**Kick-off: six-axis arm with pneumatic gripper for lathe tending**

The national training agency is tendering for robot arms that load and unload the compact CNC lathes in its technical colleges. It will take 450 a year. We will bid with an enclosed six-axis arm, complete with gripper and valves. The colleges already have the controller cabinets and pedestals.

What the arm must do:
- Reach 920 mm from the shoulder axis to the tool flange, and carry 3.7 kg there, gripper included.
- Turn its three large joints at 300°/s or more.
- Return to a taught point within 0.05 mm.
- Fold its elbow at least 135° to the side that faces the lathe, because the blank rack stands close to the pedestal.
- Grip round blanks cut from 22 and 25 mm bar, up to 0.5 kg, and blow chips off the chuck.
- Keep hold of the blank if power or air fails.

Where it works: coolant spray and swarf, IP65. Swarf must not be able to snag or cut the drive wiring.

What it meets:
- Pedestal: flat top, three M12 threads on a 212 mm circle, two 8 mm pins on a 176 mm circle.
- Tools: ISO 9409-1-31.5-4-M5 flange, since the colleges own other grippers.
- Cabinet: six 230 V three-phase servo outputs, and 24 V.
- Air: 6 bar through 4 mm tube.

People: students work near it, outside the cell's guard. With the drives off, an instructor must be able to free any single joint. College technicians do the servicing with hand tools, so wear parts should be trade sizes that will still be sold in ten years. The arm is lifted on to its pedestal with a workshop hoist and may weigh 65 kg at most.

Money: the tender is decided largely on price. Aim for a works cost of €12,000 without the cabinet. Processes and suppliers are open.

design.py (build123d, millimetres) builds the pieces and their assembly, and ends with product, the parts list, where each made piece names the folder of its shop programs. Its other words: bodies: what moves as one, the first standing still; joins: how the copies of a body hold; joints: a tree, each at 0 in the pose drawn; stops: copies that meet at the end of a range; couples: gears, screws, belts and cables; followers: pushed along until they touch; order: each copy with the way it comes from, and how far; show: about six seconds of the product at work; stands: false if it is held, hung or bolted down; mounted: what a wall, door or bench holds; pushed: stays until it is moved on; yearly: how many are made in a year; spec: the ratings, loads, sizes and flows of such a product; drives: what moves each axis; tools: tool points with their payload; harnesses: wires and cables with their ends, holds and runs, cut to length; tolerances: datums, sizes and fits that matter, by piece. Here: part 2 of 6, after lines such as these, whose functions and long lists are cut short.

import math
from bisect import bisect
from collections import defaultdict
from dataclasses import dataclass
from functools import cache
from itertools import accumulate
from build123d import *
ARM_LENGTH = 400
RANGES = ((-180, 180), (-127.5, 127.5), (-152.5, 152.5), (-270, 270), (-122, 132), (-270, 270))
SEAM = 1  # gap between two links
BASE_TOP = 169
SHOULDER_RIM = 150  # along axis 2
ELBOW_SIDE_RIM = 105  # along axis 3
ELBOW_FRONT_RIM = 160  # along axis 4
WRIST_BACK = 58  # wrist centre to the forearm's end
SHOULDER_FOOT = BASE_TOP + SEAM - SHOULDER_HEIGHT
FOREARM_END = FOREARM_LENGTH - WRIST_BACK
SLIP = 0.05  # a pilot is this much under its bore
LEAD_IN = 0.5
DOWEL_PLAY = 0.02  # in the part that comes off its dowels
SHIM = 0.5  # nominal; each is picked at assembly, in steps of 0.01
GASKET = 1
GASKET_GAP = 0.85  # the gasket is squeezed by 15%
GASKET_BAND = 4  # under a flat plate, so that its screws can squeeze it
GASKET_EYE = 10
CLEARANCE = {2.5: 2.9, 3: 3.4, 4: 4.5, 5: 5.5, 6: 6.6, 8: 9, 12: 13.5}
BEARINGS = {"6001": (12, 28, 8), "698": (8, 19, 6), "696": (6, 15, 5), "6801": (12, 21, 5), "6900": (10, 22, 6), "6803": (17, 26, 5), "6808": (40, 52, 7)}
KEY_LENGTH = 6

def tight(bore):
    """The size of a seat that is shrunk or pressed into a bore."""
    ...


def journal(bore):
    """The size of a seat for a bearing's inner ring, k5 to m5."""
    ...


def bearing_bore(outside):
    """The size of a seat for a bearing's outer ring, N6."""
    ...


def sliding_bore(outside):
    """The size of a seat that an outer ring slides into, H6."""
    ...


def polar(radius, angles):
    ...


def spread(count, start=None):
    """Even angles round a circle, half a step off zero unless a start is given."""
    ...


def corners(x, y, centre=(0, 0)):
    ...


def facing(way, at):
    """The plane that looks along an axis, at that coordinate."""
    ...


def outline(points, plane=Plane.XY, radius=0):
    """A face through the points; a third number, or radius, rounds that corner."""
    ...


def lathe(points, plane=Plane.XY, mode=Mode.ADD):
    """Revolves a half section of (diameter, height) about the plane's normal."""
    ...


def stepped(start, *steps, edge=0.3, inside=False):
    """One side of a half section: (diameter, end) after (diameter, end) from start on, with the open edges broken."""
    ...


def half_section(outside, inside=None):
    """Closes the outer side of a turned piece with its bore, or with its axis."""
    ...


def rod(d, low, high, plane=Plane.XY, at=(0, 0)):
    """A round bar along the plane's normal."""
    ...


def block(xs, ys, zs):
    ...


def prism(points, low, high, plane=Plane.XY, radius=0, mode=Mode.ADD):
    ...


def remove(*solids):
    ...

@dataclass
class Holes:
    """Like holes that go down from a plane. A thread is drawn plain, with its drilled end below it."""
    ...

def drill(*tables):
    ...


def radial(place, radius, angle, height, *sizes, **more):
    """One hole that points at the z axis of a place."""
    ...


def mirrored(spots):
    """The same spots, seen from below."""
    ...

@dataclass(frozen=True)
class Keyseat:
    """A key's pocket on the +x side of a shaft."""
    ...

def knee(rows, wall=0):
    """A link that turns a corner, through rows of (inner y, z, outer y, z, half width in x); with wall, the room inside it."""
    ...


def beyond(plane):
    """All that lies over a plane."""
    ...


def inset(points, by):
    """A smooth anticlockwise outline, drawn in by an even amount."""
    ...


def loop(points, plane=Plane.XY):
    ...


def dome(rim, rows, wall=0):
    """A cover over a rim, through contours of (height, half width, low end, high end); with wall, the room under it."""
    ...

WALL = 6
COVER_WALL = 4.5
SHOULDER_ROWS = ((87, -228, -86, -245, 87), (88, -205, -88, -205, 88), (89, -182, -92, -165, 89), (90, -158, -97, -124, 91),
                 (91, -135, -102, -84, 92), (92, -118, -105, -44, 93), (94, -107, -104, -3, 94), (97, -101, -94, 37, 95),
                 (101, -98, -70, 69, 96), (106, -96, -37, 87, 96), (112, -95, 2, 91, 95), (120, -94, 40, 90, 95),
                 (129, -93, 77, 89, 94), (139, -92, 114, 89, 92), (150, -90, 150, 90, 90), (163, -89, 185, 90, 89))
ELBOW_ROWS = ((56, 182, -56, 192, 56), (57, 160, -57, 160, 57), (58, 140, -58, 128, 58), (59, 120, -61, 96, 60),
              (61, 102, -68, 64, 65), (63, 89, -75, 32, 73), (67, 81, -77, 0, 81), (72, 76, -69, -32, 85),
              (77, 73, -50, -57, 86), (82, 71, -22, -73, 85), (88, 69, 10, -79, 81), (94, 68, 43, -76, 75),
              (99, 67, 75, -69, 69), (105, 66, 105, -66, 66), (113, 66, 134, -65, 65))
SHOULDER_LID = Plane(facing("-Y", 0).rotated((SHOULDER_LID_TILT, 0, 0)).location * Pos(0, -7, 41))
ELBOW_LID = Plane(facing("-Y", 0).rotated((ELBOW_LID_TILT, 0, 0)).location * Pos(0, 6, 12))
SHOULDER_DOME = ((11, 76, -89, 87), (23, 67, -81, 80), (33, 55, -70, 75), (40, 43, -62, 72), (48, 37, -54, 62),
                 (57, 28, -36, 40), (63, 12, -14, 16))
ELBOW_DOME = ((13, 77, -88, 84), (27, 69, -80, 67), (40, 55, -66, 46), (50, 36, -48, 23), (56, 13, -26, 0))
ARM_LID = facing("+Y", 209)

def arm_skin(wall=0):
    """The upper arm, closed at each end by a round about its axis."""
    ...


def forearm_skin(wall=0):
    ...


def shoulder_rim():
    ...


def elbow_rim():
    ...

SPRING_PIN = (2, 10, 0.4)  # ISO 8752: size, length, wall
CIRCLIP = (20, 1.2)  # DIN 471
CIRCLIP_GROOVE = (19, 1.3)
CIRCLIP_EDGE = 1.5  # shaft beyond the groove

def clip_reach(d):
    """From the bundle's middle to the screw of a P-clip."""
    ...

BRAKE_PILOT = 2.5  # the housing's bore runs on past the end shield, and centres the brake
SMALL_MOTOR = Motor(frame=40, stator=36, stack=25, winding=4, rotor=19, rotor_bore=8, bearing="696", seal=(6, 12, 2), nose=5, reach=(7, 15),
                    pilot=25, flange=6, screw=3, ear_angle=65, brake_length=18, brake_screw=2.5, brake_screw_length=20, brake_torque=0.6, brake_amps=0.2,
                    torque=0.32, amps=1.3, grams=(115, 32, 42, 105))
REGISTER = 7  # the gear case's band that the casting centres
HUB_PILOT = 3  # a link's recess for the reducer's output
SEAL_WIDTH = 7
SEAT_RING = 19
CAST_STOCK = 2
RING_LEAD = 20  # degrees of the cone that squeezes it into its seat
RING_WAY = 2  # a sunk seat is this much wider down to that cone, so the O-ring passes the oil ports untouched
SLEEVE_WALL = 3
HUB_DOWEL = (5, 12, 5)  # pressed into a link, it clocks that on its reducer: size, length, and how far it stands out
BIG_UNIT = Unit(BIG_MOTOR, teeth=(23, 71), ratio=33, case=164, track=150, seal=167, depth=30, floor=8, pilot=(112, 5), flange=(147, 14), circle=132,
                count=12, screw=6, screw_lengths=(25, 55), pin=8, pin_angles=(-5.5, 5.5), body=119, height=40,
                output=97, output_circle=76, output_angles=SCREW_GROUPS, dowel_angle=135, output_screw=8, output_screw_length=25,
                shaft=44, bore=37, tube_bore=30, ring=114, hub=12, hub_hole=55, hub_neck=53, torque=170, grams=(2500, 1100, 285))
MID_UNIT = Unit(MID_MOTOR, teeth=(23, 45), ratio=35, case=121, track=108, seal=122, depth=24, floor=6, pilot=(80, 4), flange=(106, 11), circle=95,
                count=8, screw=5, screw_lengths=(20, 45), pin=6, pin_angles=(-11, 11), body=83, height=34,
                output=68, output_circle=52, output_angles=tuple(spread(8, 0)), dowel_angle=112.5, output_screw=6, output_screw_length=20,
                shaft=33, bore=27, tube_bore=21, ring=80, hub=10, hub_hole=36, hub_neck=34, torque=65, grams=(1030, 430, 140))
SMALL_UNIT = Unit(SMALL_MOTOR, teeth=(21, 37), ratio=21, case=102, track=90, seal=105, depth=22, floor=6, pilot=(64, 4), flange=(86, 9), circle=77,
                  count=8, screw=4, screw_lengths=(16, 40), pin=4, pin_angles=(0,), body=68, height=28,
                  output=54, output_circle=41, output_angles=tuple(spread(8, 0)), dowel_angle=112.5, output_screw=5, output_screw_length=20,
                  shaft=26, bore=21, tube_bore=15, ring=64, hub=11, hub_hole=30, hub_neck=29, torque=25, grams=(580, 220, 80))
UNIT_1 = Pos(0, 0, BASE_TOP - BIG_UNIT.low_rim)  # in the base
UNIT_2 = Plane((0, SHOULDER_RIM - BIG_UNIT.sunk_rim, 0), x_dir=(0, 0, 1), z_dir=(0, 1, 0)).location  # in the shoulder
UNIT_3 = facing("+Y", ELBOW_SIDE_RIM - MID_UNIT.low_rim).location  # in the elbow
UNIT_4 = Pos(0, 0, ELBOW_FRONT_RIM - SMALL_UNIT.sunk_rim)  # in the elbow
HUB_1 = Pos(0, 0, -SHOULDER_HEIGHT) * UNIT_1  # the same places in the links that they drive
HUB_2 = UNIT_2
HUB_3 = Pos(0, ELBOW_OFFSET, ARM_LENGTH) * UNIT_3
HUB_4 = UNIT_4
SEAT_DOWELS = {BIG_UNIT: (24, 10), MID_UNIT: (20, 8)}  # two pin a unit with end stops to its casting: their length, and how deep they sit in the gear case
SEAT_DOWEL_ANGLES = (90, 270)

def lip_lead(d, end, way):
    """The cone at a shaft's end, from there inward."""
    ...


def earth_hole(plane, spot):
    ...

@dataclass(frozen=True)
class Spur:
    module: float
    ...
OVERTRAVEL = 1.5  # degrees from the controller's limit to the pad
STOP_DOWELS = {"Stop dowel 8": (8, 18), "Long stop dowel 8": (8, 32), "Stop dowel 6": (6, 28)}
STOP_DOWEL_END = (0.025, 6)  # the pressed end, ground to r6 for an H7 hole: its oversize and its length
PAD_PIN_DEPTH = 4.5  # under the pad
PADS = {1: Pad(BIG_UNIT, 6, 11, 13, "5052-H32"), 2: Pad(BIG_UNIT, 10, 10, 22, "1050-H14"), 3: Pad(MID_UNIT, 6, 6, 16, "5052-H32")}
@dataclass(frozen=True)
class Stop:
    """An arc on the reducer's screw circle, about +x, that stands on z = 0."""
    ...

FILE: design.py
def dog_tooth(axis):
    """Half the angle that the range, the block and a pad leave for a dog."""
    return 180 - RANGES[axis - 1][1] - OVERTRAVEL - BLOCKS[axis].reach - PADS[axis].arc


# The blocks lie under two of the reducer's flange screws, and the dogs pass over these screws' heads.
BLOCKS = {1: Stop("Ring block", BIG_UNIT, (24, 12.5), 6, (-15, 15), 5, (40, 6), "Long stop dowel 8", BIG_UNIT.pin_angles, 9, PADS[1]),
          2: Stop("Stop block 147", BIG_UNIT, (10, 22), 6, (-15, 15), 5, (30, 11), "Long stop dowel 8", BIG_UNIT.pin_angles, 9),
          3: Stop("Stop block 106", MID_UNIT, (5, 19.5), 5, (-22.5, 22.5), 5, (45, 12.5), "Stop dowel 6", MID_UNIT.pin_angles, 8)}
DOGS = {1: Stop("Ring dog", BIG_UNIT, (17, 7.5), 5, (0,), 2.5, dowel="Stop dowel 8", dowels=(-10.5, 10.5), grip=6, pad=PADS[1]),
        2: Stop("Stop dog 147", BIG_UNIT, (dog_tooth(2), 11), 6, (0,), 5, dowel="Stop dowel 8", dowels=(-12, 12), grip=6, pad=PADS[2]),
        3: Stop("Stop dog 106", MID_UNIT, (dog_tooth(3), 13.5), 4, (-27, 27), 3, (27, 7), pad=PADS[3], sunk=True)}
BLOCK_ANGLES = {1: (90, 270), 2: (180,), 3: (180,)}
# Axis 1 turns a whole circle, so its stop floats: the dog takes a ring along by its lug, until the lug meets one of two blocks under the ring.
# The dog's pad and the block's then share the blow.
RING_SHEET = 2.5
RING_PLAY = 0.3  # round the reducer's body
LUG_HEIGHTS = (-6, 10)
LUG_HALF = (360 - BLOCK_ANGLES[1][0] - BLOCKS[1].reach - RANGES[0][1] - OVERTRAVEL - DOGS[1].reach) / 2
RING_TRAVEL = 180 - BLOCK_ANGLES[1][0] - BLOCKS[1].reach - LUG_HALF
RING_BORE = BIG_UNIT.body + RING_PLAY


def sector(u, start, stop, bore=None, outside=None):
    """A piece of the ring between a reducer's body and its flange's edge."""
    inner, outer = (polar(d / 2, (start, (start + stop) / 2, stop)) for d in (bore or u.body + 1, outside or u.flange[0]))
    with BuildSketch(mode=Mode.PRIVATE) as arc:
        with BuildLine():
            ThreePointArc(*outer)
            Line(outer[-1], inner[-1])
            ThreePointArc(*inner[::-1])
            Line(inner[0], outer[0])
        make_face()
    return arc.sketch


def stop_plan(stop, play=0):
    u, half = stop.unit, max(stop.foot[0], stop.tooth[0])
    if not stop.sunk:
        return sector(u, -half, half)
    width = u.flange[0] - u.circle + play
    with BuildSketch(mode=Mode.PRIVATE) as key:
        add(sector(u, -half, half, u.circle - width, u.circle + width))
        with Locations(*stop.spots((-half, half))):
            Circle(width / 2)
    return key.sketch


@cache
def make_stop(stop):
    with BuildPart() as arc:
        extrude(sector(stop.unit, -stop.tooth[0], stop.tooth[0]), stop.height, dir=(0, 0, 1))
        if stop.foot[1]:
            extrude(stop_plan(stop), stop.foot[1], dir=(0, 0, 1))
        drill(*stop.holes.values())
    return arc.part


@cache
def make_stop_dowel(d, length):
    oversize, pressed = STOP_DOWEL_END
    with BuildPart() as pin:
        lathe(half_section(stepped(0, (d, length - pressed), (d + oversize, length), edge=0.4)))
    return pin.part


def pad_hole(pad):
    return Holes(Plane.XY.offset(pad.sheet), [(pad.unit.circle / 2, 0)], SPRING_PIN[0], pad.sheet, through=True)


@cache
def make_stop_pad(pad):
    u = pad.unit
    with BuildPart() as arc:
        extrude(sector(u, -pad.arc / 2, pad.arc / 2, u.circle - pad.width, u.circle + pad.width), pad.sheet, dir=(0, 0, 1))
        drill(pad_hole(pad))
    return arc.part


@cache
def make_stop_ring():
    with BuildPart() as ring:
        add(rod(BIG_UNIT.flange[0], 0, RING_SHEET))
        remove(rod(RING_BORE, 0, RING_SHEET))
        extrude(Pos(0, 0, LUG_HEIGHTS[0]) * sector(BIG_UNIT, -LUG_HALF, LUG_HALF, RING_BORE), LUG_HEIGHTS[1] - LUG_HEIGHTS[0], dir=(0, 0, 1))
    return ring.part


# ---------------------------------------------------------------- what the castings have at a joint
def seat_bores(u, sunk):
    """Diameter and floor of each bore that takes a unit, from the rim down."""
    way = [(u.seal, u.sunk_rim - SEAL_WIDTH), (u.case + RING_WAY, u.low_rim + RING_WAY)] if sunk else []
    return [*way, (u.case, -u.depth)]


def ring_lead(u, sunk):
    """Diameter and height at the mouth and at the foot of the cone that leads the O-ring into the register."""
    mouth, top = seat_bores(u, sunk)[1] if sunk else (u.case + 1.2, u.low_rim)
    return (mouth, top), (u.case, top - (mouth - u.case) / 2 / math.tan(math.radians(RING_LEAD)))


def hub_bores(u, sunk):
    """Diameter and floor of each bore in the link that the unit drives."""
    skirt = [] if sunk else [(u.seal, u.low_rim + SEAM + SEAL_WIDTH + 1), (u.track + 2, u.height - HUB_PILOT)]
    return [*skirt, (u.output, u.height), (u.hub_neck, u.height + u.hub + CAST_STOCK)]


def counterbores(bores, rim, plane):
    """Stepped bores with a lead-in at the mouth."""
    way = math.copysign(LEAD_IN, bores[-1][1] - rim)
    points, level = [(0, rim), (bores[0][0] + 2 * LEAD_IN, rim)], rim + way
    for d, floor in bores:
        points += [(d, level), (d, floor)]
        level = floor
    lathe([*points, (0, level)], plane, Mode.SUBTRACT)


@cache
def motor_notch(u):
    """The gap in a seat that lets the motor through."""
    with BuildSketch(mode=Mode.PRIVATE) as notch:
        Circle(u.case / 2 - 0.3)
        Rectangle(u.case, 2 * max(y for _, y in u.motor.plate) + 4, align=(Align.MIN, Align.CENTER), mode=Mode.INTERSECT)
        fillet(notch.vertices().filter_by(lambda v: abs(v.Y) > 1), 10.5)
    return notch.sketch


def seat_holes(u, place):
    return Holes(Plane(place).offset(-u.depth), u.spots[1:-1], u.screw, u.screw_lengths[1] - u.flange[1] - u.depth + 1.6, "tapped")


def seat_dowel_holes(u, place):
    length, grip = SEAT_DOWELS[u]
    return Holes(Plane(place).offset(-u.depth), polar(u.circle / 2, SEAT_DOWEL_ANGLES), u.pin + DOWEL_PLAY, length - grip + 0.5, "reamed")


def cut_seat(u, place, sunk):
    mouth, foot = ring_lead(u, sunk)
    counterbores(seat_bores(u, sunk), u.sunk_rim if sunk else u.low_rim, Plane(place))
    lathe(half_section([foot, mouth]), Plane(place), Mode.SUBTRACT)
    extrude(place * Pos(0, 0, -u.depth) * motor_notch(u), SEAT_RING + 1, dir=-Plane(place).z_dir, mode=Mode.SUBTRACT)
    drill(seat_holes(u, place))
    if u in SEAT_DOWELS:
        drill(seat_dowel_holes(u, place))


DRIVER_REACH = 20  # the shoulder's window lets a straight driver reach no further toward axis 2, so three of the four groups are used there


def hub_spots(u, place):
    return [(x, y) for x, y in u.output_spots if place is not HUB_1 or y < DRIVER_REACH]


def hub_face(place, height):
    return Plane(place * facing("-Z", height).location)


def hub_holes(u, place):
    return Holes(hub_face(place, u.height), mirrored(hub_spots(u, place)), CLEARANCE[u.output_screw], u.hub + CAST_STOCK, through=True)


def hub_dowel_hole(u, place):
    return Holes(hub_face(place, u.height), mirrored([u.dowel_spot]), HUB_DOWEL[0], HUB_DOWEL[1] - HUB_DOWEL[2], "reamed")


def dog_screw(dog):
    return dog.screw, 2 * dog.screw + 2


def dog_face(dog, place):
    """What a dog stands on."""
    return hub_face(place, dog.unit.height - HUB_PILOT + dog.foot[1])


def dog_holes(dog, place):
    """The holes in a hub for a dog's screws, its dowels and the pins of its pads."""
    face, u = dog_face(dog, place), dog.unit
    if dog.sunk:
        return [Holes(face, dog.spots(dog.screws), dog.screw, HUB_PILOT + u.hub + CAST_STOCK - dog.foot[1] + 1, "tapped", through=True)]
    return [Holes(face, dog.spots(dog.screws), dog.screw, dog_screw(dog)[1] - dog.seat + 1.6, "tapped"),
            Holes(face, dog.spots(dog.dowels), STOP_DOWELS[dog.dowel][0] + DOWEL_PLAY, dog.dowel_out + 0.5, "reamed"),
            Holes(face, dog.spots(dog.pad_angles), SPRING_PIN[0], PAD_PIN_DEPTH + 0.5)]


def dog_pocket(dog, place):
    return dog_face(dog, place) * stop_plan(dog, 2 * SLIP)


def cut_hub(u, place, sunk):
    counterbores(hub_bores(u, sunk), u.height - HUB_PILOT if sunk else u.low_rim + SEAM, Plane(place))
    counterbores([(u.hub_hole, u.tube_end)], u.height, Plane(place))
    remove(rod(u.spot_face, u.height + u.hub, u.height + u.hub + CAST_STOCK + 1, Plane(place)))
    drill(hub_holes(u, place), hub_dowel_hole(u, place))


def sleeve_seat(u):
    return u.track - 2 * SLEEVE_WALL + 0.08


def spigot(u, place):
    """The seat for the wear sleeve at a sunk unit."""
    low, d = u.height - HUB_PILOT, sleeve_seat(u)
    lathe([(0, low), (d - 2 * LEAD_IN, low), (d, low + LEAD_IN), (d, u.sunk_rim + SEAM), (0, u.sunk_rim + SEAM)], Plane(place))


OIL_PLUG = (6, 6)


def oil_ports(place, radius, wall, height, angles):
    """Two plugged ways from outside into a joint's oil room: one drains and fills it, the other lets the air out and shows the level."""
    return [radial(place, radius, angle, height, OIL_PLUG[0], wall + 0.5, "tapped", through=True, above=4) for angle in angles]


def zero_mark(place, radius, angle, height):
    """Each joint has such a hole on both sides of its seam. A two-pin gauge enters both at the joint's zero, and the encoder is set there."""
    return radial(place, radius, angle, height, 3, 2.5, above=2)


def cast_floor(u):
    return u.height + u.hub + CAST_STOCK


# ---------------------------------------------------------------- base
BASE_D = (168, 176)  # at the floor, at the top
BASE_EDGE = 2  # the bevel under the seam of axis 1
BASE_WALL = 5
FOOT_CIRCLE = 212
FOOT_RADIUS = 20
FOOT_HEIGHT = 22
FOOT_SEAT = 17
PLINTH = (181, 19)  # blends the column into the feet
BLEND = 6
PORCH = (-100, 54, 140)  # the connector box: its face, half width and height
PANEL_MIDDLE = 75
PORCH_WINDOW = corners(42, 45, (0, PANEL_MIDDLE))
FLOOR_RECESS = (156, 9)
FLOOR_WINDOW = 128
FLOOR_FLANGE = 21
PANEL = facing("-X", PORCH[0])
PANEL_SCREWS = [(47 * i, PANEL_MIDDLE + 52 * j) for i in (-1, 0, 1) for j in (-1, 0, 1) if i or j]
BASE_EARTH = (32, 26)  # under the window, behind the connector plate
BASE_LEDGE = ([(*p, 5.3) for p in corners(6, 11, (BASE_EARTH[0], BASE_EARTH[1] + 5.5))], 7)  # outline and depth
BASE_HOLES = {
    "feet": Holes(Plane.XY.offset(FOOT_SEAT), polar(FOOT_CIRCLE / 2, spread(3, 0)), CLEARANCE[12], FOOT_SEAT, through=True),
    "washers": Holes(Plane.XY.offset(FOOT_HEIGHT + 1), polar(FOOT_CIRCLE / 2, spread(3, 0)), 25, FOOT_HEIGHT + 1 - FOOT_SEAT, "flat"),
    "floor": Holes(facing("-Z", FLOOR_RECESS[1]), polar(71, spread(6)), 4, 8, "tapped"),
    "panel": Holes(PANEL, PANEL_SCREWS, 4, 8, "tapped"),
    "earth": earth_hole(PANEL.offset(-BASE_LEDGE[1]), BASE_EARTH),
    "pins": Holes(facing("-Z", 0), polar(88, (120, 240)), 8, 10, "reamed"),  # 8 H7, for the pedestal's two locating pins
    "zero": zero_mark(Location(), BASE_D[1] / 2, 100, BASE_TOP - 12),
}


def joining_edges(face):
    """The lines in which a turned face runs into its neighbours."""
    return face.edges().filter_by(lambda edge: edge.geom_type not in (GeomType.CIRCLE, GeomType.LINE))


@cache
def base_outside(stock=0):
    across = lambda z: BASE_D[0] + (BASE_D[1] - BASE_D[0]) * z / BASE_TOP
    with BuildPart(mode=Mode.PRIVATE) as feet:
        with BuildSketch(Plane.XY.offset(-stock)):
            for angle in spread(3, 0):
                lobe = [(50, -68), (FOOT_CIRCLE / 2 + FOOT_RADIUS, -22, FOOT_RADIUS + 8), (FOOT_CIRCLE / 2 + FOOT_RADIUS, 22, FOOT_RADIUS + 8), (50, 68)]
                add(Rot(0, 0, angle) * outline(lobe))
        extrude(amount=FOOT_HEIGHT + stock)
        prism([(-150, FOOT_HEIGHT - 4), (0, FOOT_HEIGHT), (150, FOOT_HEIGHT - 4), (0, 200)], -150, 150, facing("+X", 0), mode=Mode.SUBTRACT)  # draft
        lathe([(0, -stock), (PLINTH[0], -stock), PLINTH, (BASE_D[0], PLINTH[1] + 2, BLEND), (BASE_D[0] - 2, 2 * PLINTH[1]), (0, 2 * PLINTH[1])])
    with BuildPart(mode=Mode.PRIVATE) as body:
        lathe(half_section([(across(z), z) for z in (-stock, BASE_TOP + stock)]))
        box = [(-PORCH[1], -stock), (PORCH[1], -stock), (PORCH[1], PORCH[2] - 2, 8), (0, PORCH[2], 8), (-PORCH[1], PORCH[2] - 2, 8)]
        prism(box, -50, stock, PANEL)
        fillet(joining_edges(body.faces().filter_by(GeomType.CONE)[0]), BLEND)
        add(feet.part)
    return body.part


@cache
def base_room():
    ring = BASE_TOP - REGISTER - SEAT_RING
    with BuildPart(mode=Mode.PRIVATE) as room:
        low, high = (BASE_D[0] + (BASE_D[1] - BASE_D[0]) * z / BASE_TOP - 2 * BASE_WALL for z in (FLOOR_FLANGE, ring))
        lathe([(0, 0), (FLOOR_WINDOW, 0), (FLOOR_WINDOW, FLOOR_FLANGE), (low - 8, FLOOR_FLANGE), (low, FLOOR_FLANGE + 4), (high, ring),
               (BIG_UNIT.ring, ring), (BIG_UNIT.ring, BASE_TOP), (0, BASE_TOP)])
        prism(PORCH_WINDOW, -60, 0, PANEL, radius=8)
    return room.part


@cache
def make_base():
    with BuildPart() as base:
        add(base_outside())
        remove(base_room(), rod(FLOOR_RECESS[0], 0, FLOOR_RECESS[1]))
        lathe([(BASE_D[1] + 2 * i * BASE_EDGE, BASE_TOP - j * BASE_EDGE) for i, j in ((-1, 0), (1, 0), (1, 2))], mode=Mode.SUBTRACT)
        prism(BASE_LEDGE[0], -BASE_LEDGE[1], 0, PANEL, mode=Mode.SUBTRACT)
        cut_seat(BIG_UNIT, UNIT_1, sunk=False)
        drill(*BASE_HOLES.values())
    return base.part


# ---------------------------------------------------------------- covers and their flanges
LID_FLANGE = 11
LID_LAND = 10
EARTH_LUG = 16  # stands into a lid's window, and is faced with the flange
LID_BOSS = 13
LID_SEAT = 7  # the screw's head over the flange
LID_SCREW = (4, 14)
SHOULDER_LID_SCREWS = [(-18, -79), (69, 29), (-26, 76)]
ELBOW_LID_SCREWS = [(-2, 82), (-68, -16), (50, -56)]
ARM_WINDOW = (66, 40)  # its radii at the two axes
ARM_LID_SCREWS = [(side * x, z) for side in (-1, 1) for x, z in ((46, -66), (78, 40), (67, 150), (58, 260), (52, 370), (26, 443))]
SIDE_LID = Plane((0, -56, 335), x_dir=(1, 0, 0), z_dir=(0, -1, 0))  # on the forearm
SIDE_LID_OUTLINE = [(33, 53, 6), (-33, 53, 6), (-35, -53, 10), (35, -53, 24)]
SIDE_LID_HEIGHTS = (15, 7)  # at its back and its front
SIDE_WINDOW = corners(22, 38, (0, -2))
SIDE_LID_SCREWS = [(27, 46), (-27, 46), (0, -46)]


def lid_holes(plane, spots):
    return Holes(plane, spots, LID_SCREW[0], LID_SCREW[1] - LID_SEAT + 1.2, "tapped")


def cover_holes(plane, spots, height, seat=LID_SEAT):
    return [Holes(plane.offset(height), spots, 8, height - seat, "flat"),
            Holes(plane.offset(seat), spots, CLEARANCE[LID_SCREW[0]], seat, through=True)]


SIDE_LID_SEAT = 4
SHOULDER_COVER_HOLES = cover_holes(Plane.XY, SHOULDER_LID_SCREWS, 40)
ELBOW_COVER_HOLES = cover_holes(Plane.XY, ELBOW_LID_SCREWS, 40)
ARM_COVER_HOLES = cover_holes(ARM_LID, ARM_LID_SCREWS, 30)
SIDE_COVER_HOLES = cover_holes(Plane.XY, SIDE_LID_SCREWS, SIDE_LID_HEIGHTS[0], SIDE_LID_SEAT)


def window_of(rim, spots):
    """The opening under a dome, with a land round each screw."""
    with BuildSketch(mode=Mode.PRIVATE) as window:
        add(Face(loop(inset(rim, LID_LAND + 2))))
        with Locations(*spots):
            Circle(LID_LAND - 3, mode=Mode.SUBTRACT)
    return window.sketch


def open_lid(plane, rim, spots, earth):
    """Stops a room short of the lid's plane, and lets its window through, all but the lug for the earth screw."""
    remove(beyond(plane.offset(-LID_FLANGE - 4)))
    shaft = extrude(plane * window_of(rim, spots), LID_FLANGE + 6, dir=-plane.z_dir, mode=Mode.PRIVATE)
    add(shaft.cut(rod(EARTH_LUG, -2 * LID_FLANGE, 1, plane, earth.spots[0])))


def dome_cover(rim, rows, spots):
    """The outside of a domed cover, and the room under it."""
    return dome(rim, rows), dome(rim, rows, COVER_WALL).cut(*(boss(spot) for spot in spots))


def cast_cover(outside, room, holes, plane=Plane.XY):
    with BuildPart() as cover:
        add(outside)
        remove(rod(1200, -100, GASKET_GAP, plane))
        remove(room)
        drill(*holes)
    return cover.part


def boss(spot, plane=Plane.XY, outward=None):
    """A drafted screw boss that runs out into a cover's wall."""
    angle = math.degrees(math.atan2(spot[1], spot[0])) if outward is None else outward
    with BuildSketch(mode=Mode.PRIVATE) as foot:
        with Locations(Pos(*spot) * Rot(0, 0, angle) * Pos(LID_BOSS, 0)):
            SlotCenterToCenter(2 * LID_BOSS, LID_BOSS)
    return extrude(plane.offset(-12) * foot.sketch, 80, dir=plane.z_dir, taper=-2, mode=Mode.PRIVATE)


def gasket(edge, window, spots):
    with BuildPart() as sheet:
        with BuildSketch():
            add(edge)
            add(window, mode=Mode.SUBTRACT)
            with Locations(*spots):
                Circle(CLEARANCE[4] / 2, mode=Mode.SUBTRACT)
        extrude(amount=GASKET)
    return sheet.part


def narrow_gasket(edge, spots):
    """A band along an edge, with an eye round each screw."""
    with BuildSketch(mode=Mode.PRIVATE) as window:
        add(edge)
        offset(amount=-GASKET_BAND)
        with Locations(*spots):
            Circle(GASKET_EYE / 2, mode=Mode.SUBTRACT)
    return gasket(edge, window.sketch, spots)


# ---------------------------------------------------------------- shoulder
SHOULDER_ENDS = (SHOULDER_LID, facing("-Z", SHOULDER_FOOT), facing("+Y", SHOULDER_RIM))
SKIRT_PORTS = ((-29, -156), (-102, -178), (-112, -178))  # oil and pressure ports of axis 1: angle, height
SKIRT_PLUGS = [radial(Location(), 85, *spot, OIL_PLUG[0], 10, "tapped", through=True, above=9) for spot in SKIRT_PORTS]
SKIRT_RECESSES = [radial(Location(), 89, *spot, 12, 2, above=5) for spot in SKIRT_PORTS]
SHOULDER_OIL = oil_ports(UNIT_2, 91, 9, 25, (180, 300))
SHOULDER_EARTH = earth_hole(SHOULDER_LID, (65, 0))
SHOULDER_MARKS = [zero_mark(Location(), BASE_D[1] / 2, 100, SHOULDER_FOOT + 12), zero_mark(UNIT_2, 90, 240, BIG_UNIT.sunk_rim - 6)]


@cache
def shoulder_room():
    u = BIG_UNIT
    with BuildPart(mode=Mode.PRIVATE) as room:
        add(knee(SHOULDER_ROWS, WALL))
        remove(rod(300, -100, cast_floor(u), Plane(HUB_1)), rod(u.case + 18, -u.depth - SEAT_RING, 120, Plane(UNIT_2)))
        add(rod(u.ring, -u.depth - SEAT_RING - 1, -u.depth, Plane(UNIT_2)))
        open_lid(SHOULDER_LID, shoulder_rim(), SHOULDER_LID_SCREWS, SHOULDER_EARTH)
        add(rod(u.motor.frame + 3, u.motor.back - BRAKE_PILOT - u.depth, -u.depth - SEAT_RING - 1, Plane(UNIT_2), (u.offset, 0)))  # the motor passes under the lid's flange
    return room.part


@cache
def make_shoulder():
    with BuildPart() as shoulder:
        add(knee(SHOULDER_ROWS))
        for end in SHOULDER_ENDS:
            remove(beyond(end))
        remove(shoulder_room())
        cut_hub(BIG_UNIT, HUB_1, sunk=False)
        cut_seat(BIG_UNIT, UNIT_2, sunk=True)
        drill(lid_holes(SHOULDER_LID, SHOULDER_LID_SCREWS), SHOULDER_EARTH, *dog_holes(DOGS[1], HUB_1))
        drill(*SKIRT_RECESSES, *SKIRT_PLUGS, *SHOULDER_OIL, *SHOULDER_MARKS)
    return shoulder.part


def shoulder_cover_shapes():
    return dome_cover(inset(shoulder_rim(), 2), SHOULDER_DOME, SHOULDER_LID_SCREWS)


@cache
def make_shoulder_cover():
    return cast_cover(*shoulder_cover_shapes(), SHOULDER_COVER_HOLES)


@cache
def make_shoulder_gasket():
    return gasket(Face(loop(inset(shoulder_rim(), 3))), window_of(shoulder_rim(), SHOULDER_LID_SCREWS), SHOULDER_LID_SCREWS)


# ---------------------------------------------------------------- upper arm
ARM_BOSSES = ((HUB_2, BIG_UNIT.sunk_rim + SEAM, 180, 183, 186), (HUB_3, MID_UNIT.low_rim + SEAM, 132, 122, 186))  # rim, diameters, and y of the root
ARM_OIL = oil_ports(HUB_3, 63, 8, 19, (40, 140))
ARM_MARKS = [zero_mark(place, mouth / 2, angle, rim + 6) for (place, rim, mouth, *_), angle in zip(ARM_BOSSES, (240, 70))]
ARM_CLIP = 13
ARM_CLIP_HOLES = Holes(facing("+Y", 186), [(clip_reach(ARM_CLIP), z) for z in (135, 265)], 5, 10, "tapped")


@cache
def arm_window():
    slant = math.degrees(math.asin((ARM_WINDOW[0] - ARM_WINDOW[1]) / ARM_LENGTH))
    (x0, z0), (x1, z1) = (polar(r, [slant])[0] for r in ARM_WINDOW)
    with BuildSketch(mode=Mode.PRIVATE) as window:
        with BuildLine():
            ThreePointArc((-x0, z0), (0, -ARM_WINDOW[0]), (x0, z0))
            Line((x0, z0), (x1, ARM_LENGTH + z1))
            ThreePointArc((x1, ARM_LENGTH + z1), (0, ARM_LENGTH + ARM_WINDOW[1]), (-x1, ARM_LENGTH + z1))
            Line((-x1, ARM_LENGTH + z1), (-x0, z0))
        make_face()
    return window.sketch


@cache
def arm_outside(stock=0):
    with BuildPart(mode=Mode.PRIVATE) as body:
        add(arm_skin())
        for place, rim, mouth, root, y in ARM_BOSSES:
            end = y - place.position.Y
            lathe([(0, rim - stock), (mouth, rim - stock), (mouth, rim + 10), (root, end), (0, end)], Plane(place))
        fillet(joining_edges(body.faces().filter_by(GeomType.CONE).sort_by(Axis.Z)[-1]), BLEND)
    return body.part


@cache
def arm_room():
    with BuildPart(mode=Mode.PRIVATE) as room:
        add(arm_skin(WALL + 1))
        add(rod(2 * ARM_WINDOW[0] - 6, cast_floor(BIG_UNIT), 90, Plane(HUB_2)))
        remove(beyond(ARM_LID.offset(-LID_FLANGE)), rod(MID_UNIT.track + 14, 0, cast_floor(MID_UNIT), Plane(HUB_3)))
        remove(*(rod(13, -LID_FLANGE - 5, 0, ARM_LID, spot) for spot in ARM_LID_SCREWS))
        for _, z in ARM_CLIP_HOLES.spots:  # cross ribs, which carry the clips
            remove(block((-100, 100), (140, ARM_CLIP_HOLES.plane.origin.Y + CAST_STOCK), (z - 5.5, z + 5.5)))
        extrude(ARM_LID * arm_window(), LID_FLANGE + 1, dir=-ARM_LID.z_dir)
    return room.part


ARM_CLIP_SEAT = (-26, 30)  # along each rib
ARM_EARTH = earth_hole(ARM_CLIP_HOLES.plane, (-23, ARM_CLIP_HOLES.spots[1][1]))


@cache
def make_upper_arm():
    with BuildPart() as arm:
        add(arm_outside())
        spigot(BIG_UNIT, HUB_2)
        remove(beyond(ARM_LID))
        remove(arm_room())
        cut_hub(BIG_UNIT, HUB_2, sunk=True)
        cut_hub(MID_UNIT, HUB_3, sunk=False)
        extrude(dog_pocket(DOGS[3], HUB_3), DOGS[3].foot[1], dir=dog_face(DOGS[3], HUB_3).z_dir, mode=Mode.SUBTRACT)
        level = ARM_CLIP_HOLES.plane.origin.Y
        remove(*(block(ARM_CLIP_SEAT, (level, level + CAST_STOCK + 1), (z - 8, z + 8)) for _, z in ARM_CLIP_HOLES.spots))
        drill(lid_holes(ARM_LID, ARM_LID_SCREWS), ARM_CLIP_HOLES, ARM_EARTH, *dog_holes(DOGS[2], HUB_2), *dog_holes(DOGS[3], HUB_3), *ARM_OIL, *ARM_MARKS)
    return arm.part


def arm_cover_shapes():
    outward = lambda x, z: math.degrees(math.atan2(z - min(max(z, 0), ARM_LENGTH), x))
    return arm_skin(), arm_skin(COVER_WALL).cut(*(boss(spot, ARM_LID, outward(*spot)) for spot in ARM_LID_SCREWS))


@cache
def make_arm_cover():
    return cast_cover(*arm_cover_shapes(), ARM_COVER_HOLES, ARM_LID)


@cache
def make_arm_gasket():
    face = arm_skin(1).cut(beyond(ARM_LID)).faces().filter_by(GeomType.PLANE).sort_by(SortBy.AREA)[-1]
    return gasket(ARM_LID.to_local_coords(face), arm_window(), ARM_LID_SCREWS)


# ---------------------------------------------------------------- elbow
ELBOW_ENDS = (ELBOW_LID, facing("+Z", ELBOW_FRONT_RIM), facing("+Y", ELBOW_SIDE_RIM))
ELBOW_OIL = oil_ports(UNIT_4, 57.3, 6.3, 18, (0, 100))
ELBOW_EARTH = earth_hole(ELBOW_LID, (0, -74))
ELBOW_MARKS = [zero_mark(UNIT_3, 66, 70, MID_UNIT.low_rim - 10), zero_mark(UNIT_4, 57, 45, SMALL_UNIT.sunk_rim - 10)]


@cache
def elbow_room():
    with BuildPart(mode=Mode.PRIVATE) as room:
        add(knee(ELBOW_ROWS, WALL))
        for u, place in ((MID_UNIT, UNIT_3), (SMALL_UNIT, UNIT_4)):
            remove(beyond(Plane(place).offset(-u.depth - SEAT_RING)))
            add(rod(u.ring, -u.depth - SEAT_RING - 1, -u.depth, Plane(place)))
        open_lid(ELBOW_LID, elbow_rim(), ELBOW_LID_SCREWS, ELBOW_EARTH)
    return room.part


@cache
def make_elbow():
    with BuildPart() as elbow:
        add(knee(ELBOW_ROWS))
        for end in ELBOW_ENDS:
            remove(beyond(end))
        remove(elbow_room())
        cut_seat(MID_UNIT, UNIT_3, sunk=False)
        cut_seat(SMALL_UNIT, UNIT_4, sunk=True)
        drill(lid_holes(ELBOW_LID, ELBOW_LID_SCREWS), ELBOW_EARTH, *ELBOW_OIL, *ELBOW_MARKS)
    return elbow.part


def elbow_cover_shapes():
    return dome_cover(inset(elbow_rim(), 0.5), ELBOW_DOME, ELBOW_LID_SCREWS)


@cache
def make_elbow_cover():
    return cast_cover(*elbow_cover_shapes(), ELBOW_COVER_HOLES)


@cache
def make_elbow_gasket():
    return gasket(Face(loop(inset(elbow_rim(), 1.5))), window_of(elbow_rim(), ELBOW_LID_SCREWS), ELBOW_LID_SCREWS)


# ---------------------------------------------------------------- forearm
FOREARM_FACE = facing("+Z", FOREARM_END)
FOREARM_FLANGE = 16
FOREARM_MOUTH = [(*p, 16) for p in corners(27, 46)]
FLANGE_SCOOP = ([(52, 22), (32, 22, 5.5), (32, -22, 5.5), (52, -22)], 6)  # room for the tool flange at the end of axis 5
WRIST_SCREWS = corners(33, 30)
WRIST_DOWELS = [(-32, -42), (32, 42)]
VALVE_PADS = facing("-X", -55)
VALVE_PAD_PLACES = (266, 337)
# The user socket and the air outlet sit on a plate, and are connected before it goes on; its window lets a hand at the trunk's tie and the earth screw.
PORT_PAD = facing("+Y", 55)
PORT_MIDDLE = 250
PORT_OUTLINE = [(*p, 14) for p in corners(27, 46, (0, PORT_MIDDLE))]
PORT_SCREWS = corners(21, 32, (0, PORT_MIDDLE))
PORT_WINDOW = [(*p, 8) for p in corners(16, 29, (0, PORT_MIDDLE + 6))]
EARTH_LEDGE = ([(*p, 5.5) for p in corners(9, 13, (0, 226))], 6)  # outline and depth
USER_SOCKET_Z = 270
AIR_OUTLET_Z = 246
POST_SEAT = facing("+Y", -36)  # the trunk's tie post stands on a boss across from that window
POST_Z = 238
POST_BOSS = 13
FOREARM_HOLES = {
    "wrist": Holes(FOREARM_FACE, WRIST_SCREWS, 5, 10.5, "tapped"),
    "dowels": Holes(FOREARM_FACE, WRIST_DOWELS, 4, 6, "reamed"),
    "valves": Holes(VALVE_PADS, [(y, z) for y in (-20, 20) for z in VALVE_PAD_PLACES], 5, 8.5, "tapped"),
    "lid": Holes(SIDE_LID, SIDE_LID_SCREWS, 4, 7.2, "tapped"),
    "port": Holes(PORT_PAD, PORT_SCREWS, 4, 7.4, "tapped"),
    "earth": earth_hole(PORT_PAD.offset(-EARTH_LEDGE[1]), (0, 220)),
    "post seat": Holes(POST_SEAT.offset(CAST_STOCK), [(0, POST_Z)], POST_BOSS + 3, CAST_STOCK, "flat"),
    "post": Holes(POST_SEAT, [(0, POST_Z)], 5, 9.5, "tapped"),
    "zero": zero_mark(HUB_4, 56.5, 45, SMALL_UNIT.sunk_rim + 6),
}


@cache
def forearm_outside(stock=0):
    with BuildPart(mode=Mode.PRIVATE) as body:
        add(forearm_skin())
        prism(SIDE_LID_OUTLINE, -26, stock, SIDE_LID)
        prism(PORT_OUTLINE, -16, stock, PORT_PAD)
        for z in VALVE_PAD_PLACES:
            loft([outline(corners(28 - level / 20, 8 - level / 20, (0, z)), VALVE_PADS.offset(level), 6 - level / 20) for level in (-24, min(stock, CAST_STOCK))])
    return body.part


@cache
def forearm_room():
    with BuildPart(mode=Mode.PRIVATE) as room:
        add(forearm_skin(WALL))
        remove(rod(200, -100, cast_floor(SMALL_UNIT), Plane(HUB_4)), beyond(FOREARM_FACE.offset(-FOREARM_FLANGE)))
        remove(rod(14, -13, 0, SIDE_LID, SIDE_LID_SCREWS[-1]))
        remove(rod(12, -20, 0, PORT_PAD, FOREARM_HOLES["earth"].spots[0]))
        remove(rod(POST_BOSS, -20, CAST_STOCK, POST_SEAT, (0, POST_Z)))
        prism(PORT_WINDOW, -20, 0, PORT_PAD)
        prism(FOREARM_MOUTH, -FOREARM_FLANGE - 1, 0, FOREARM_FACE)
        prism(SIDE_WINDOW, -20, 0, SIDE_LID, radius=12)
    return room.part


@cache
def make_forearm():
    with BuildPart() as forearm:
        add(forearm_outside())
        remove(beyond(FOREARM_FACE), beyond(facing("-Z", ELBOW_FRONT_RIM + SEAM)))
        spigot(SMALL_UNIT, HUB_4)
        remove(forearm_room())
        cut_hub(SMALL_UNIT, HUB_4, sunk=True)
        for (points, depth), face in ((FLANGE_SCOOP, FOREARM_FACE), (EARTH_LEDGE, PORT_PAD)):
            prism(points, -depth, 0, face, mode=Mode.SUBTRACT)
        drill(*FOREARM_HOLES.values())
    return forearm.part


SIDE_LID_SLOPE = math.degrees(math.atan2(SIDE_LID_HEIGHTS[0] - SIDE_LID_HEIGHTS[1], 2 * SIDE_LID_OUTLINE[0][1]))
SIDE_LID_TOP = Plane(Pos(0, 0, sum(SIDE_LID_HEIGHTS) / 2) * Rot(-SIDE_LID_SLOPE, 0, 0))


def side_cover_shapes():
    drafted = lambda z: outline([(x - math.copysign(z / 10, x), y - math.copysign(z / 10, y), r - z / 10) for x, y, r in SIDE_LID_OUTLINE], Plane.XY.offset(z))
    with BuildPart(mode=Mode.PRIVATE) as cover:
        loft([drafted(-4), drafted(SIDE_LID_HEIGHTS[0] + 1)])
        remove(beyond(SIDE_LID_TOP))
        fillet(cover.faces().filter_by(SIDE_LID_TOP).edges(), 3)
    with BuildPart(mode=Mode.PRIVATE) as room:
        extrude(outline(SIDE_WINDOW, Plane.XY.offset(-4), 12), 20, taper=8)
        remove(beyond(SIDE_LID_TOP.offset(-COVER_WALL)))
        fillet(room.faces().filter_by(SIDE_LID_TOP).edges(), 2.2)
    return cover.part, room.part


@cache
def make_forearm_cover():
    return cast_cover(*side_cover_shapes(), SIDE_COVER_HOLES)


@cache
def make_forearm_gasket():
    return narrow_gasket(outline(SIDE_LID_OUTLINE), SIDE_LID_SCREWS)


# ---------------------------------------------------------------- wrist: the origin is its centre
# Each spur wheel is split, and springs between its halves keep one on each flank of the pinion, whatever the teeth's runout. They hold 6.8 N m on axis 5,
# more than its rated load at rest, and 3.4 N m on axis 6; beyond that the fixed half takes over, after 0.08. Each bevel gear is shimmed to 0.01 of play.
# With the gearhead's 3 arcmin, axis 5 has 1.5 arcmin of play (+-0.015 at the flange) and axis 6 has 3.3 (+-0.023 at the gripper).
WRIST_PLAY = 0.01
WRIST_BACKLASH = 0.04  # off each spur tooth
BEVEL_MODULE = 1.25


@dataclass(frozen=True)
class Bevel:
    """One gear of a right-angle pair. Its apex is the origin, its hub points up and its keyway lies on +x."""
    teeth: int
    mate: int
    face: float
    back: float
    hub: int
    bore: int
    start: float = 0  # the angle of its first tooth

    @property
    def cone(self):
        return BEVEL_MODULE * math.hypot(self.teeth, self.mate) / 2

    @property
    def angle(self):
        return math.atan2(self.teeth, self.mate)

    @property
    def shoulder(self):
        return self.back + SHIM

    def point(self, rise, scale):
        """Radius and height of a point that stands so far over the pitch cone."""
        s, c = math.sin(self.angle), math.cos(self.angle)
        return (self.cone * s + rise * c) * scale, (self.cone * c - rise * s) * scale

    def keyseat(self, apex=0):
        return Keyseat(self.bore, apex + self.back - KEY_LENGTH / 2)


# At the peak torques the teeth bear 295 MPa at the root and 1,330 on the flank (mitres), and 240 and 1,140 (last pair of axis 6).
MITRE = Bevel(18, 18, face=5, back=15, hub=16, bore=8)
BEVEL_PINION = Bevel(16, 24, face=6, back=18, hub=13, bore=0)  # solid, cut on the end of the cross shaft

BEVEL_WHEEL = Bevel(24, 16, face=6, back=14.5, hub=20, bore=10, start=7.5)
WRIST_RADIUS = 44
WRIST_HALF = 55
FORK_HALF = 20.5
FORK_ROOT = 39
FORK_SLANT = RANGES[4][1] - 90  # the root is cut back so that the nose can swing
HAND_RADIUS = 38
HAND_HALF = 20
HAND_FACE = 32
NOSE_D = 40
NOSE_END = 62
NOSE_THREAD = (33, 1, 18)  # size, pitch, where it starts
NOSE_PILOT = (34, 28)  # centres the nose, so that the thread only clamps it: size, where it starts
CHEEK_RIM = 2.5  # of the housing, round each cheek plate
CHEEK_CORNER = 10
CHEEK_SEAT = 48
CHEEK_SCREWS = polar(37.5, (90, 210, 330))
CHEEK_SCREW_SEAT = 52
CHEEK_JACKS = [(-18, -34), (18, -34)]  # two threads push the plate off its sealant
CHEEK_PLAY = 0.15  # round the plate, which its dowels locate
CAP_DOWEL = (3, 8, 3.5)  # size, length, and how far it stands out
CAP_DOWELS = polar(37.5, (228, 312))
CAP = (82, 2)  # a plain disc over the plate's screws
CAP_SPIGOT = (30, 3.5)  # plugs the plate's inspection hole
WRIST_MODULE = 0.8
WRIST_PINION = Spur(WRIST_MODULE, 20, 37.5, 47.5, backlash=WRIST_BACKLASH)
WRIST_WHEEL = Spur(WRIST_MODULE, 80, WRIST_PINION.low, 43.5, backlash=WRIST_BACKLASH)
HALF_WHEEL = Spur(WRIST_MODULE, WRIST_WHEEL.teeth, WRIST_WHEEL.high, WRIST_PINION.high, CIRCLIP[0], WRIST_BACKLASH)
TAKEN_UP = math.degrees(4 * WRIST_BACKLASH / (WRIST_MODULE * WRIST_WHEEL.teeth))  # how far the springs turn the half wheel
WHEEL_SPRING = {"wire": 0.9, "outer": 5, "active_coils": 7, "free_length": 14.5, "fitted_length": 11}  # 48 N
SPRING_CIRCLE = 47
SPRING_COUNTS = {5: 6, 6: 2}  # by axis
SPRING_POCKET = (7.7, 14.7, 2.85, 1.6, 0.5)  # in each half: width, length, depth, and the radii of its corners and its floor
PINION_BACK = WRIST_MODULE * (WRIST_WHEEL.teeth + WRIST_PINION.teeth) / 2
MOTOR_SPACING = 22  # each wrist motor lies this far off axis 4
MITRE_ROOM = 25
TRUNNION = BEARINGS["6808"]
TRUNNION_BEARING = 28
TRUNNION_END = TRUNNION_BEARING + TRUNNION[2] + SHIM  # the two shims centre the hand and preload its bearings
TRUNNION_SEAL = (TRUNNION[0], 47, 4)
TRUNNION_SEAL_AT = 22.5
TRUNNION_PILOT = HAND_HALF - 3
TRUNNION_CIRCLE = 31
TRUNNION_SCREWS = polar(TRUNNION_CIRCLE / 2, spread(4))
TRUNNION_SCREW_SEAT = 34
TILT_DOWEL = (3, 10)  # two carry the torque of axis 5
TILT_DOWELS = polar(TRUNNION_CIRCLE / 2, (0, 180))
# At 20 N m on axis 5 the needle bearing of the pinion shaft carries 690 N (C0 1,220) and its 6801 carries 740 N (C0 1,040).
NEEDLE_BEARING = (6, 10, 6)
THRUST_WASHER = (6, 10, 1)
PINION_FOOT = 22.5
PINION_FLOOR = PINION_FOOT + NEEDLE_BEARING[2]
WRIST_SCREW_SEAT = 11 - WRIST_BACK
GEARHEAD_LENGTH = 29
GEARHEADS = {5: ("Gearhead", 8), 6: ("Roll gearhead", 5)}  # by axis: the piece and its ratio
ROLL_BRAKE = 0.2  # N m; through the gears it gives no more than the drive's peak
FLANGE_BEARINGS = (24, 49)
FLANGE_SEAL = (20, 30, 7)
FLANGE_D = 40  # ISO 9409-1-31.5-4-M5
FLANGE_RECESS = (20, 3)
FLANGE_CIRCLE = 31.5
# The nut (10 N m) clamps washer, inner rings and spacer against the shaft's shoulder. The spacer is ground to its nose and its pair of bearings,
# so that 50 N stay on the balls.
LOCKNUT = (15, 1, 5)  # KM2, DIN 981: thread, pitch, width
LOCKNUT_BODY = (25, 21, 4, 2)  # outside, face, and the width and depth of its slots
NUT_WASHER = (17, 20, 2)  # touches the inner ring only
CHEEKS = {"near": "-Y", "far": "+Y"}  # the near cheek holds the gears of axis 5, the far one those of axis 6


@cache
def cheek_outline(play=0):
    """It follows the housing's side, and so covers the wheel and the pinion shaft."""
    radius, back = (size - CHEEK_RIM - play for size in (WRIST_RADIUS, WRIST_BACK))
    with BuildSketch(mode=Mode.PRIVATE) as plate:
        Circle(radius)
        Rectangle(2 * radius, back, align=(Align.CENTER, Align.MAX))
        fillet(plate.vertices().group_by(Axis.Y)[0], CHEEK_CORNER - play)
    return plate.sketch


@cache
def wrist_outline():
    with BuildSketch(mode=Mode.PRIVATE) as side:
        Circle(WRIST_RADIUS)
        Rectangle(2 * WRIST_RADIUS, WRIST_BACK, align=(Align.CENTER, Align.MAX))
    return side.sketch


# Centre, diameter, top and floor of the pockets in each cheek, from the outside in. The seats have a lead-in.
CHEEK_BORES = {"wheel room": ((0, 0), WRIST_WHEEL.tip + 2, CHEEK_SEAT, TRUNNION_END),
               "pinion room": ((0, -PINION_BACK), MITRE_ROOM + 0.2, CHEEK_SEAT, PINION_FLOOR),
               "bearing seat": ((0, 0), sliding_bore(TRUNNION[1]), TRUNNION_END, TRUNNION_BEARING),
               "seal seat": ((0, 0), TRUNNION_SEAL[1], TRUNNION_BEARING, TRUNNION_SEAL_AT),
               "throat": ((0, 0), TRUNNION[0] + 3, TRUNNION_SEAL_AT, FORK_HALF - 1),
               "needle seat": ((0, -PINION_BACK), bearing_bore(NEEDLE_BEARING[1]), PINION_FLOOR, PINION_FOOT)}
WRIST_REAR = facing("-Z", -WRIST_BACK)
WRIST_EDGE = 1.5
MITRE_WELL = PINION_BACK + 6.6


def wrist_motor_place(side):
    """The gearhead's front face; the motor's leads leave downward."""
    return Pos(0, side * MOTOR_SPACING, -WRIST_BACK) * Rot(0, 0, -90)


WRIST_HOLES = {
    "heads": Holes(Plane.XY.offset(35), WRIST_SCREWS, 9, 35 - WRIST_SCREW_SEAT, "flat"),
    "screws": Holes(WRIST_REAR, WRIST_SCREWS, CLEARANCE[5], WRIST_BACK + WRIST_SCREW_SEAT, through=True),
    "dowels": Holes(WRIST_REAR, [(x, -y) for x, y in WRIST_DOWELS], 4.03, 5, "reamed"),
    "motors": Holes(WRIST_REAR, [(y, x + side * MOTOR_SPACING) for side in (-1, 1) for x, y in SMALL_MOTOR.ears], 3, 5.8, "tapped"),
    "oil": Holes(facing("-X", -WRIST_RADIUS), [(y, -14) for y in (-42.5, 42.5)], 5, 15, "tapped", through=True),
    "zero": zero_mark(facing("+Y", 0).location, WRIST_RADIUS, 180, FORK_HALF + 6),
    **{way: Holes(facing(way, 0).offset(CHEEK_SEAT), CHEEK_SCREWS, 2.5, 7, "tapped") for way in CHEEKS.values()},
    **{f"dowels {way}": Holes(facing(way, 0).offset(CHEEK_SEAT), CAP_DOWELS, CAP_DOWEL[0], CAP_DOWEL[1] - CAP_DOWEL[2], "reamed") for way in CHEEKS.values()},
}


def fork_gap():
    """The room between the cheeks, seen along axis 5."""
    c, s, clear = math.cos(math.radians(FORK_SLANT)), math.sin(math.radians(FORK_SLANT)), NOSE_D / 2 + 1
    half = [((depth * c - clear) / s, -depth) for depth in (FORK_ROOT, 80)]
    half.append((half[1][0], 60))
    return [*half, *((-x, z) for x, z in half[::-1])]


@cache
def make_wrist_housing():
    with BuildPart() as housing:
        extrude(facing("-Y", 0) * wrist_outline(), WRIST_HALF, both=True)
        sides = housing.edges().filter_by(lambda e: abs(e.center().Y) > WRIST_HALF - 1 and e.center().Z > 1 - WRIST_BACK)
        chamfer(sides, WRIST_EDGE)
        prism(fork_gap(), -FORK_HALF, FORK_HALF, facing("-Y", 0), mode=Mode.SUBTRACT)
        for way in CHEEKS.values():
            side = facing(way, 0)
            extrude(side.offset(CHEEK_SEAT) * cheek_outline(), WRIST_HALF - CHEEK_SEAT, dir=side.z_dir, mode=Mode.SUBTRACT)
            for name, (centre, d, top, floor) in CHEEK_BORES.items():
                if name.endswith("seat"):
                    counterbores([(d, floor)], top, Plane(side.location * Pos(*centre)))
                else:
                    remove(rod(d, floor, top, side, centre))
        remove(*(rod(MITRE_ROOM, -WRIST_BACK, -MITRE_WELL, at=(0, y)) for y in (-MOTOR_SPACING, MOTOR_SPACING)))
        drill(*WRIST_HOLES.values())
    return housing.part


CHEEK_POCKETS = [(sliding_bore(BEARINGS["6801"][1]), BEARINGS["6801"][2]), (18, BEARINGS["6801"][2] + 0.4)]  # diameter, depth
CHEEK_DOWEL_HOLES = Holes(facing("-Z", CHEEK_SEAT), mirrored(CAP_DOWELS), CAP_DOWEL[0] + DOWEL_PLAY, CAP_DOWEL[2] + 0.5, "reamed")
CHEEK_HOLES = [Holes(Plane.XY.offset(WRIST_HALF), CHEEK_SCREWS, 5, WRIST_HALF - CHEEK_SCREW_SEAT, "flat"),
               Holes(Plane.XY.offset(CHEEK_SCREW_SEAT), CHEEK_SCREWS, CLEARANCE[2.5], CHEEK_SCREW_SEAT - CHEEK_SEAT, through=True),
               Holes(Plane.XY.offset(WRIST_HALF), CHEEK_JACKS, 3, WRIST_HALF - CHEEK_SEAT, "tapped", through=True)]
CAP_SIDE = stepped(WRIST_HALF - CAP_SPIGOT[1], (tight(CAP_SPIGOT[0]), WRIST_HALF), (CAP[0], WRIST_HALF + CAP[1]), edge=0.4)


@cache
def make_cheek_plate():
    with BuildPart() as plate:
        extrude(Pos(0, 0, CHEEK_SEAT) * cheek_outline(CHEEK_PLAY), WRIST_HALF - CHEEK_SEAT, dir=(0, 0, 1))
        for d, depth in CHEEK_POCKETS:
            remove(rod(d, CHEEK_SEAT, CHEEK_SEAT + depth, at=(0, -PINION_BACK)))
        remove(rod(CAP_SPIGOT[0], CHEEK_SEAT, WRIST_HALF))
        drill(*CHEEK_HOLES, CHEEK_DOWEL_HOLES)
    return plate.part


@cache
def make_wrist_cap():
    with BuildPart() as cap:
        lathe(half_section(CAP_SIDE))
    return cap.part


HAND_HOLES = {way: Holes(facing(way, int(way[0] + "1") * HAND_HALF), TRUNNION_SCREWS, 3, 7, "tapped") for way in CHEEKS.values()}
HAND_DOWEL_HOLES = Holes(facing(CHEEKS["near"], -HAND_HALF), TILT_DOWELS, TILT_DOWEL[0], 6, "reamed")
WHEEL_DOWEL_HOLES = Holes(facing("-Z", HAND_HALF), TILT_DOWELS, TILT_DOWEL[0] + 0.03, 5, "reamed")
HAND_THREAD = Holes(Plane.XY.offset(HAND_FACE), [(0, 0)], NOSE_THREAD[0], HAND_FACE - NOSE_THREAD[2] + 1.6, "tapped", fine=NOSE_THREAD[1])
HAND_PILOT = (NOSE_PILOT[0], NOSE_PILOT[1] - 0.5)
HAND_MARK = zero_mark(facing("+Y", 0).location, HAND_RADIUS, 180, HAND_HALF - 6)


@cache
def hand_outline():
    with BuildSketch(mode=Mode.PRIVATE) as side:
        Circle(HAND_RADIUS)
        with Locations((0, HAND_FACE)):
            Rectangle(2 * HAND_RADIUS, HAND_RADIUS, align=(Align.CENTER, Align.MIN), mode=Mode.SUBTRACT)
    return side.sketch


@cache
def make_tilting_housing():
    with BuildPart() as housing:
        extrude(facing("-Y", 0) * hand_outline(), HAND_HALF, both=True)
        chamfer(housing.faces().filter_by(Axis.Y).edges(), LEAD_IN)
        remove(rod(MITRE_ROOM, -HAND_HALF, HAND_HALF, facing("-Y", 0)))
        remove(rod(HAND_THREAD.drill, 0, HAND_FACE))
        remove(rod(HAND_THREAD.d, HAND_FACE - HAND_THREAD.depth, HAND_FACE))
        counterbores([HAND_PILOT], HAND_FACE, Plane.XY)
        drill(*HAND_HOLES.values(), HAND_DOWEL_HOLES, HAND_MARK)
    return housing.part


TRUNNION_STEPS = ((MITRE_ROOM - SLIP, HAND_HALF), (journal(TRUNNION[0]), TRUNNION_END))


def trunnion_side(*steps, edge=0.3):
    """The pilot, the cone that opens the seal's lip, the journal, and the steps that follow."""
    pilot, seat = TRUNNION_STEPS
    return [*stepped(TRUNNION_PILOT, pilot, edge=edge)[:2], pilot, *lip_lead(seat[0], HAND_HALF, 1), *stepped(HAND_HALF, seat, *steps, edge=edge)[2:]]


WHEEL_GROOVE = (*CIRCLIP_GROOVE, HALF_WHEEL.high + CIRCLIP_GROOVE[1], HALF_WHEEL.bore)
WHEEL_END = WHEEL_GROOVE[2] + CIRCLIP_EDGE
WHEEL_STEPS = ((WRIST_WHEEL.tip, WRIST_WHEEL.high), (HALF_WHEEL.bore - 0.03, WHEEL_END))
TILT_WHEEL_SIDES = (trunnion_side((43, WRIST_WHEEL.low), *WHEEL_STEPS, edge=0.2), stepped(TRUNNION_PILOT, (14, WHEEL_END), inside=True))
HOLLOW_TRUNNION_END = WRIST_WHEEL.low - 0.5
CROSS_BEARING = BEARINGS["6900"]  # the inner one carries 850 N at the peak of axis 6 (C0 1,270)
CROSS_BEARINGS = (BEVEL_PINION.shoulder, HOLLOW_TRUNNION_END - CROSS_BEARING[2])
CROSS_SEAT = sliding_bore(CROSS_BEARING[1])
HOLLOW_TRUNNION_SIDES = (trunnion_side((43, HOLLOW_TRUNNION_END)),
                         stepped(TRUNNION_PILOT, (CROSS_SEAT, CROSS_BEARINGS[0] + CROSS_BEARING[2]), (19, CROSS_BEARINGS[1]), (CROSS_SEAT, HOLLOW_TRUNNION_END),
                                 inside=True))
ROLL_WHEEL_BORE = 8
ROLL_WHEEL_SIDES = (stepped(HOLLOW_TRUNNION_END, (13, WRIST_WHEEL.low), *WHEEL_STEPS, edge=0.2),
                    stepped(HOLLOW_TRUNNION_END, (ROLL_WHEEL_BORE, WHEEL_END), inside=True))
CROSS_SHAFT_SIDE = stepped(BEVEL_PINION.back - 1, (journal(CROSS_BEARING[0]), HOLLOW_TRUNNION_END - 0.3), (tight(ROLL_WHEEL_BORE), HALF_WHEEL.high), edge=0.2)
CROSS_KEYSEAT = Keyseat(ROLL_WHEEL_BORE, (WRIST_WHEEL.low + HALF_WHEEL.high) / 2)
PINION_SHIM = (CROSS_BEARING[0], BEVEL_PINION.hub, SHIM)
CROSS_GAP = CROSS_BEARINGS[1] - CROSS_BEARINGS[0] - CROSS_BEARING[2]
FLANGE_GAP = FLANGE_BEARINGS[1] - FLANGE_BEARINGS[0] - BEARINGS["6803"][2]
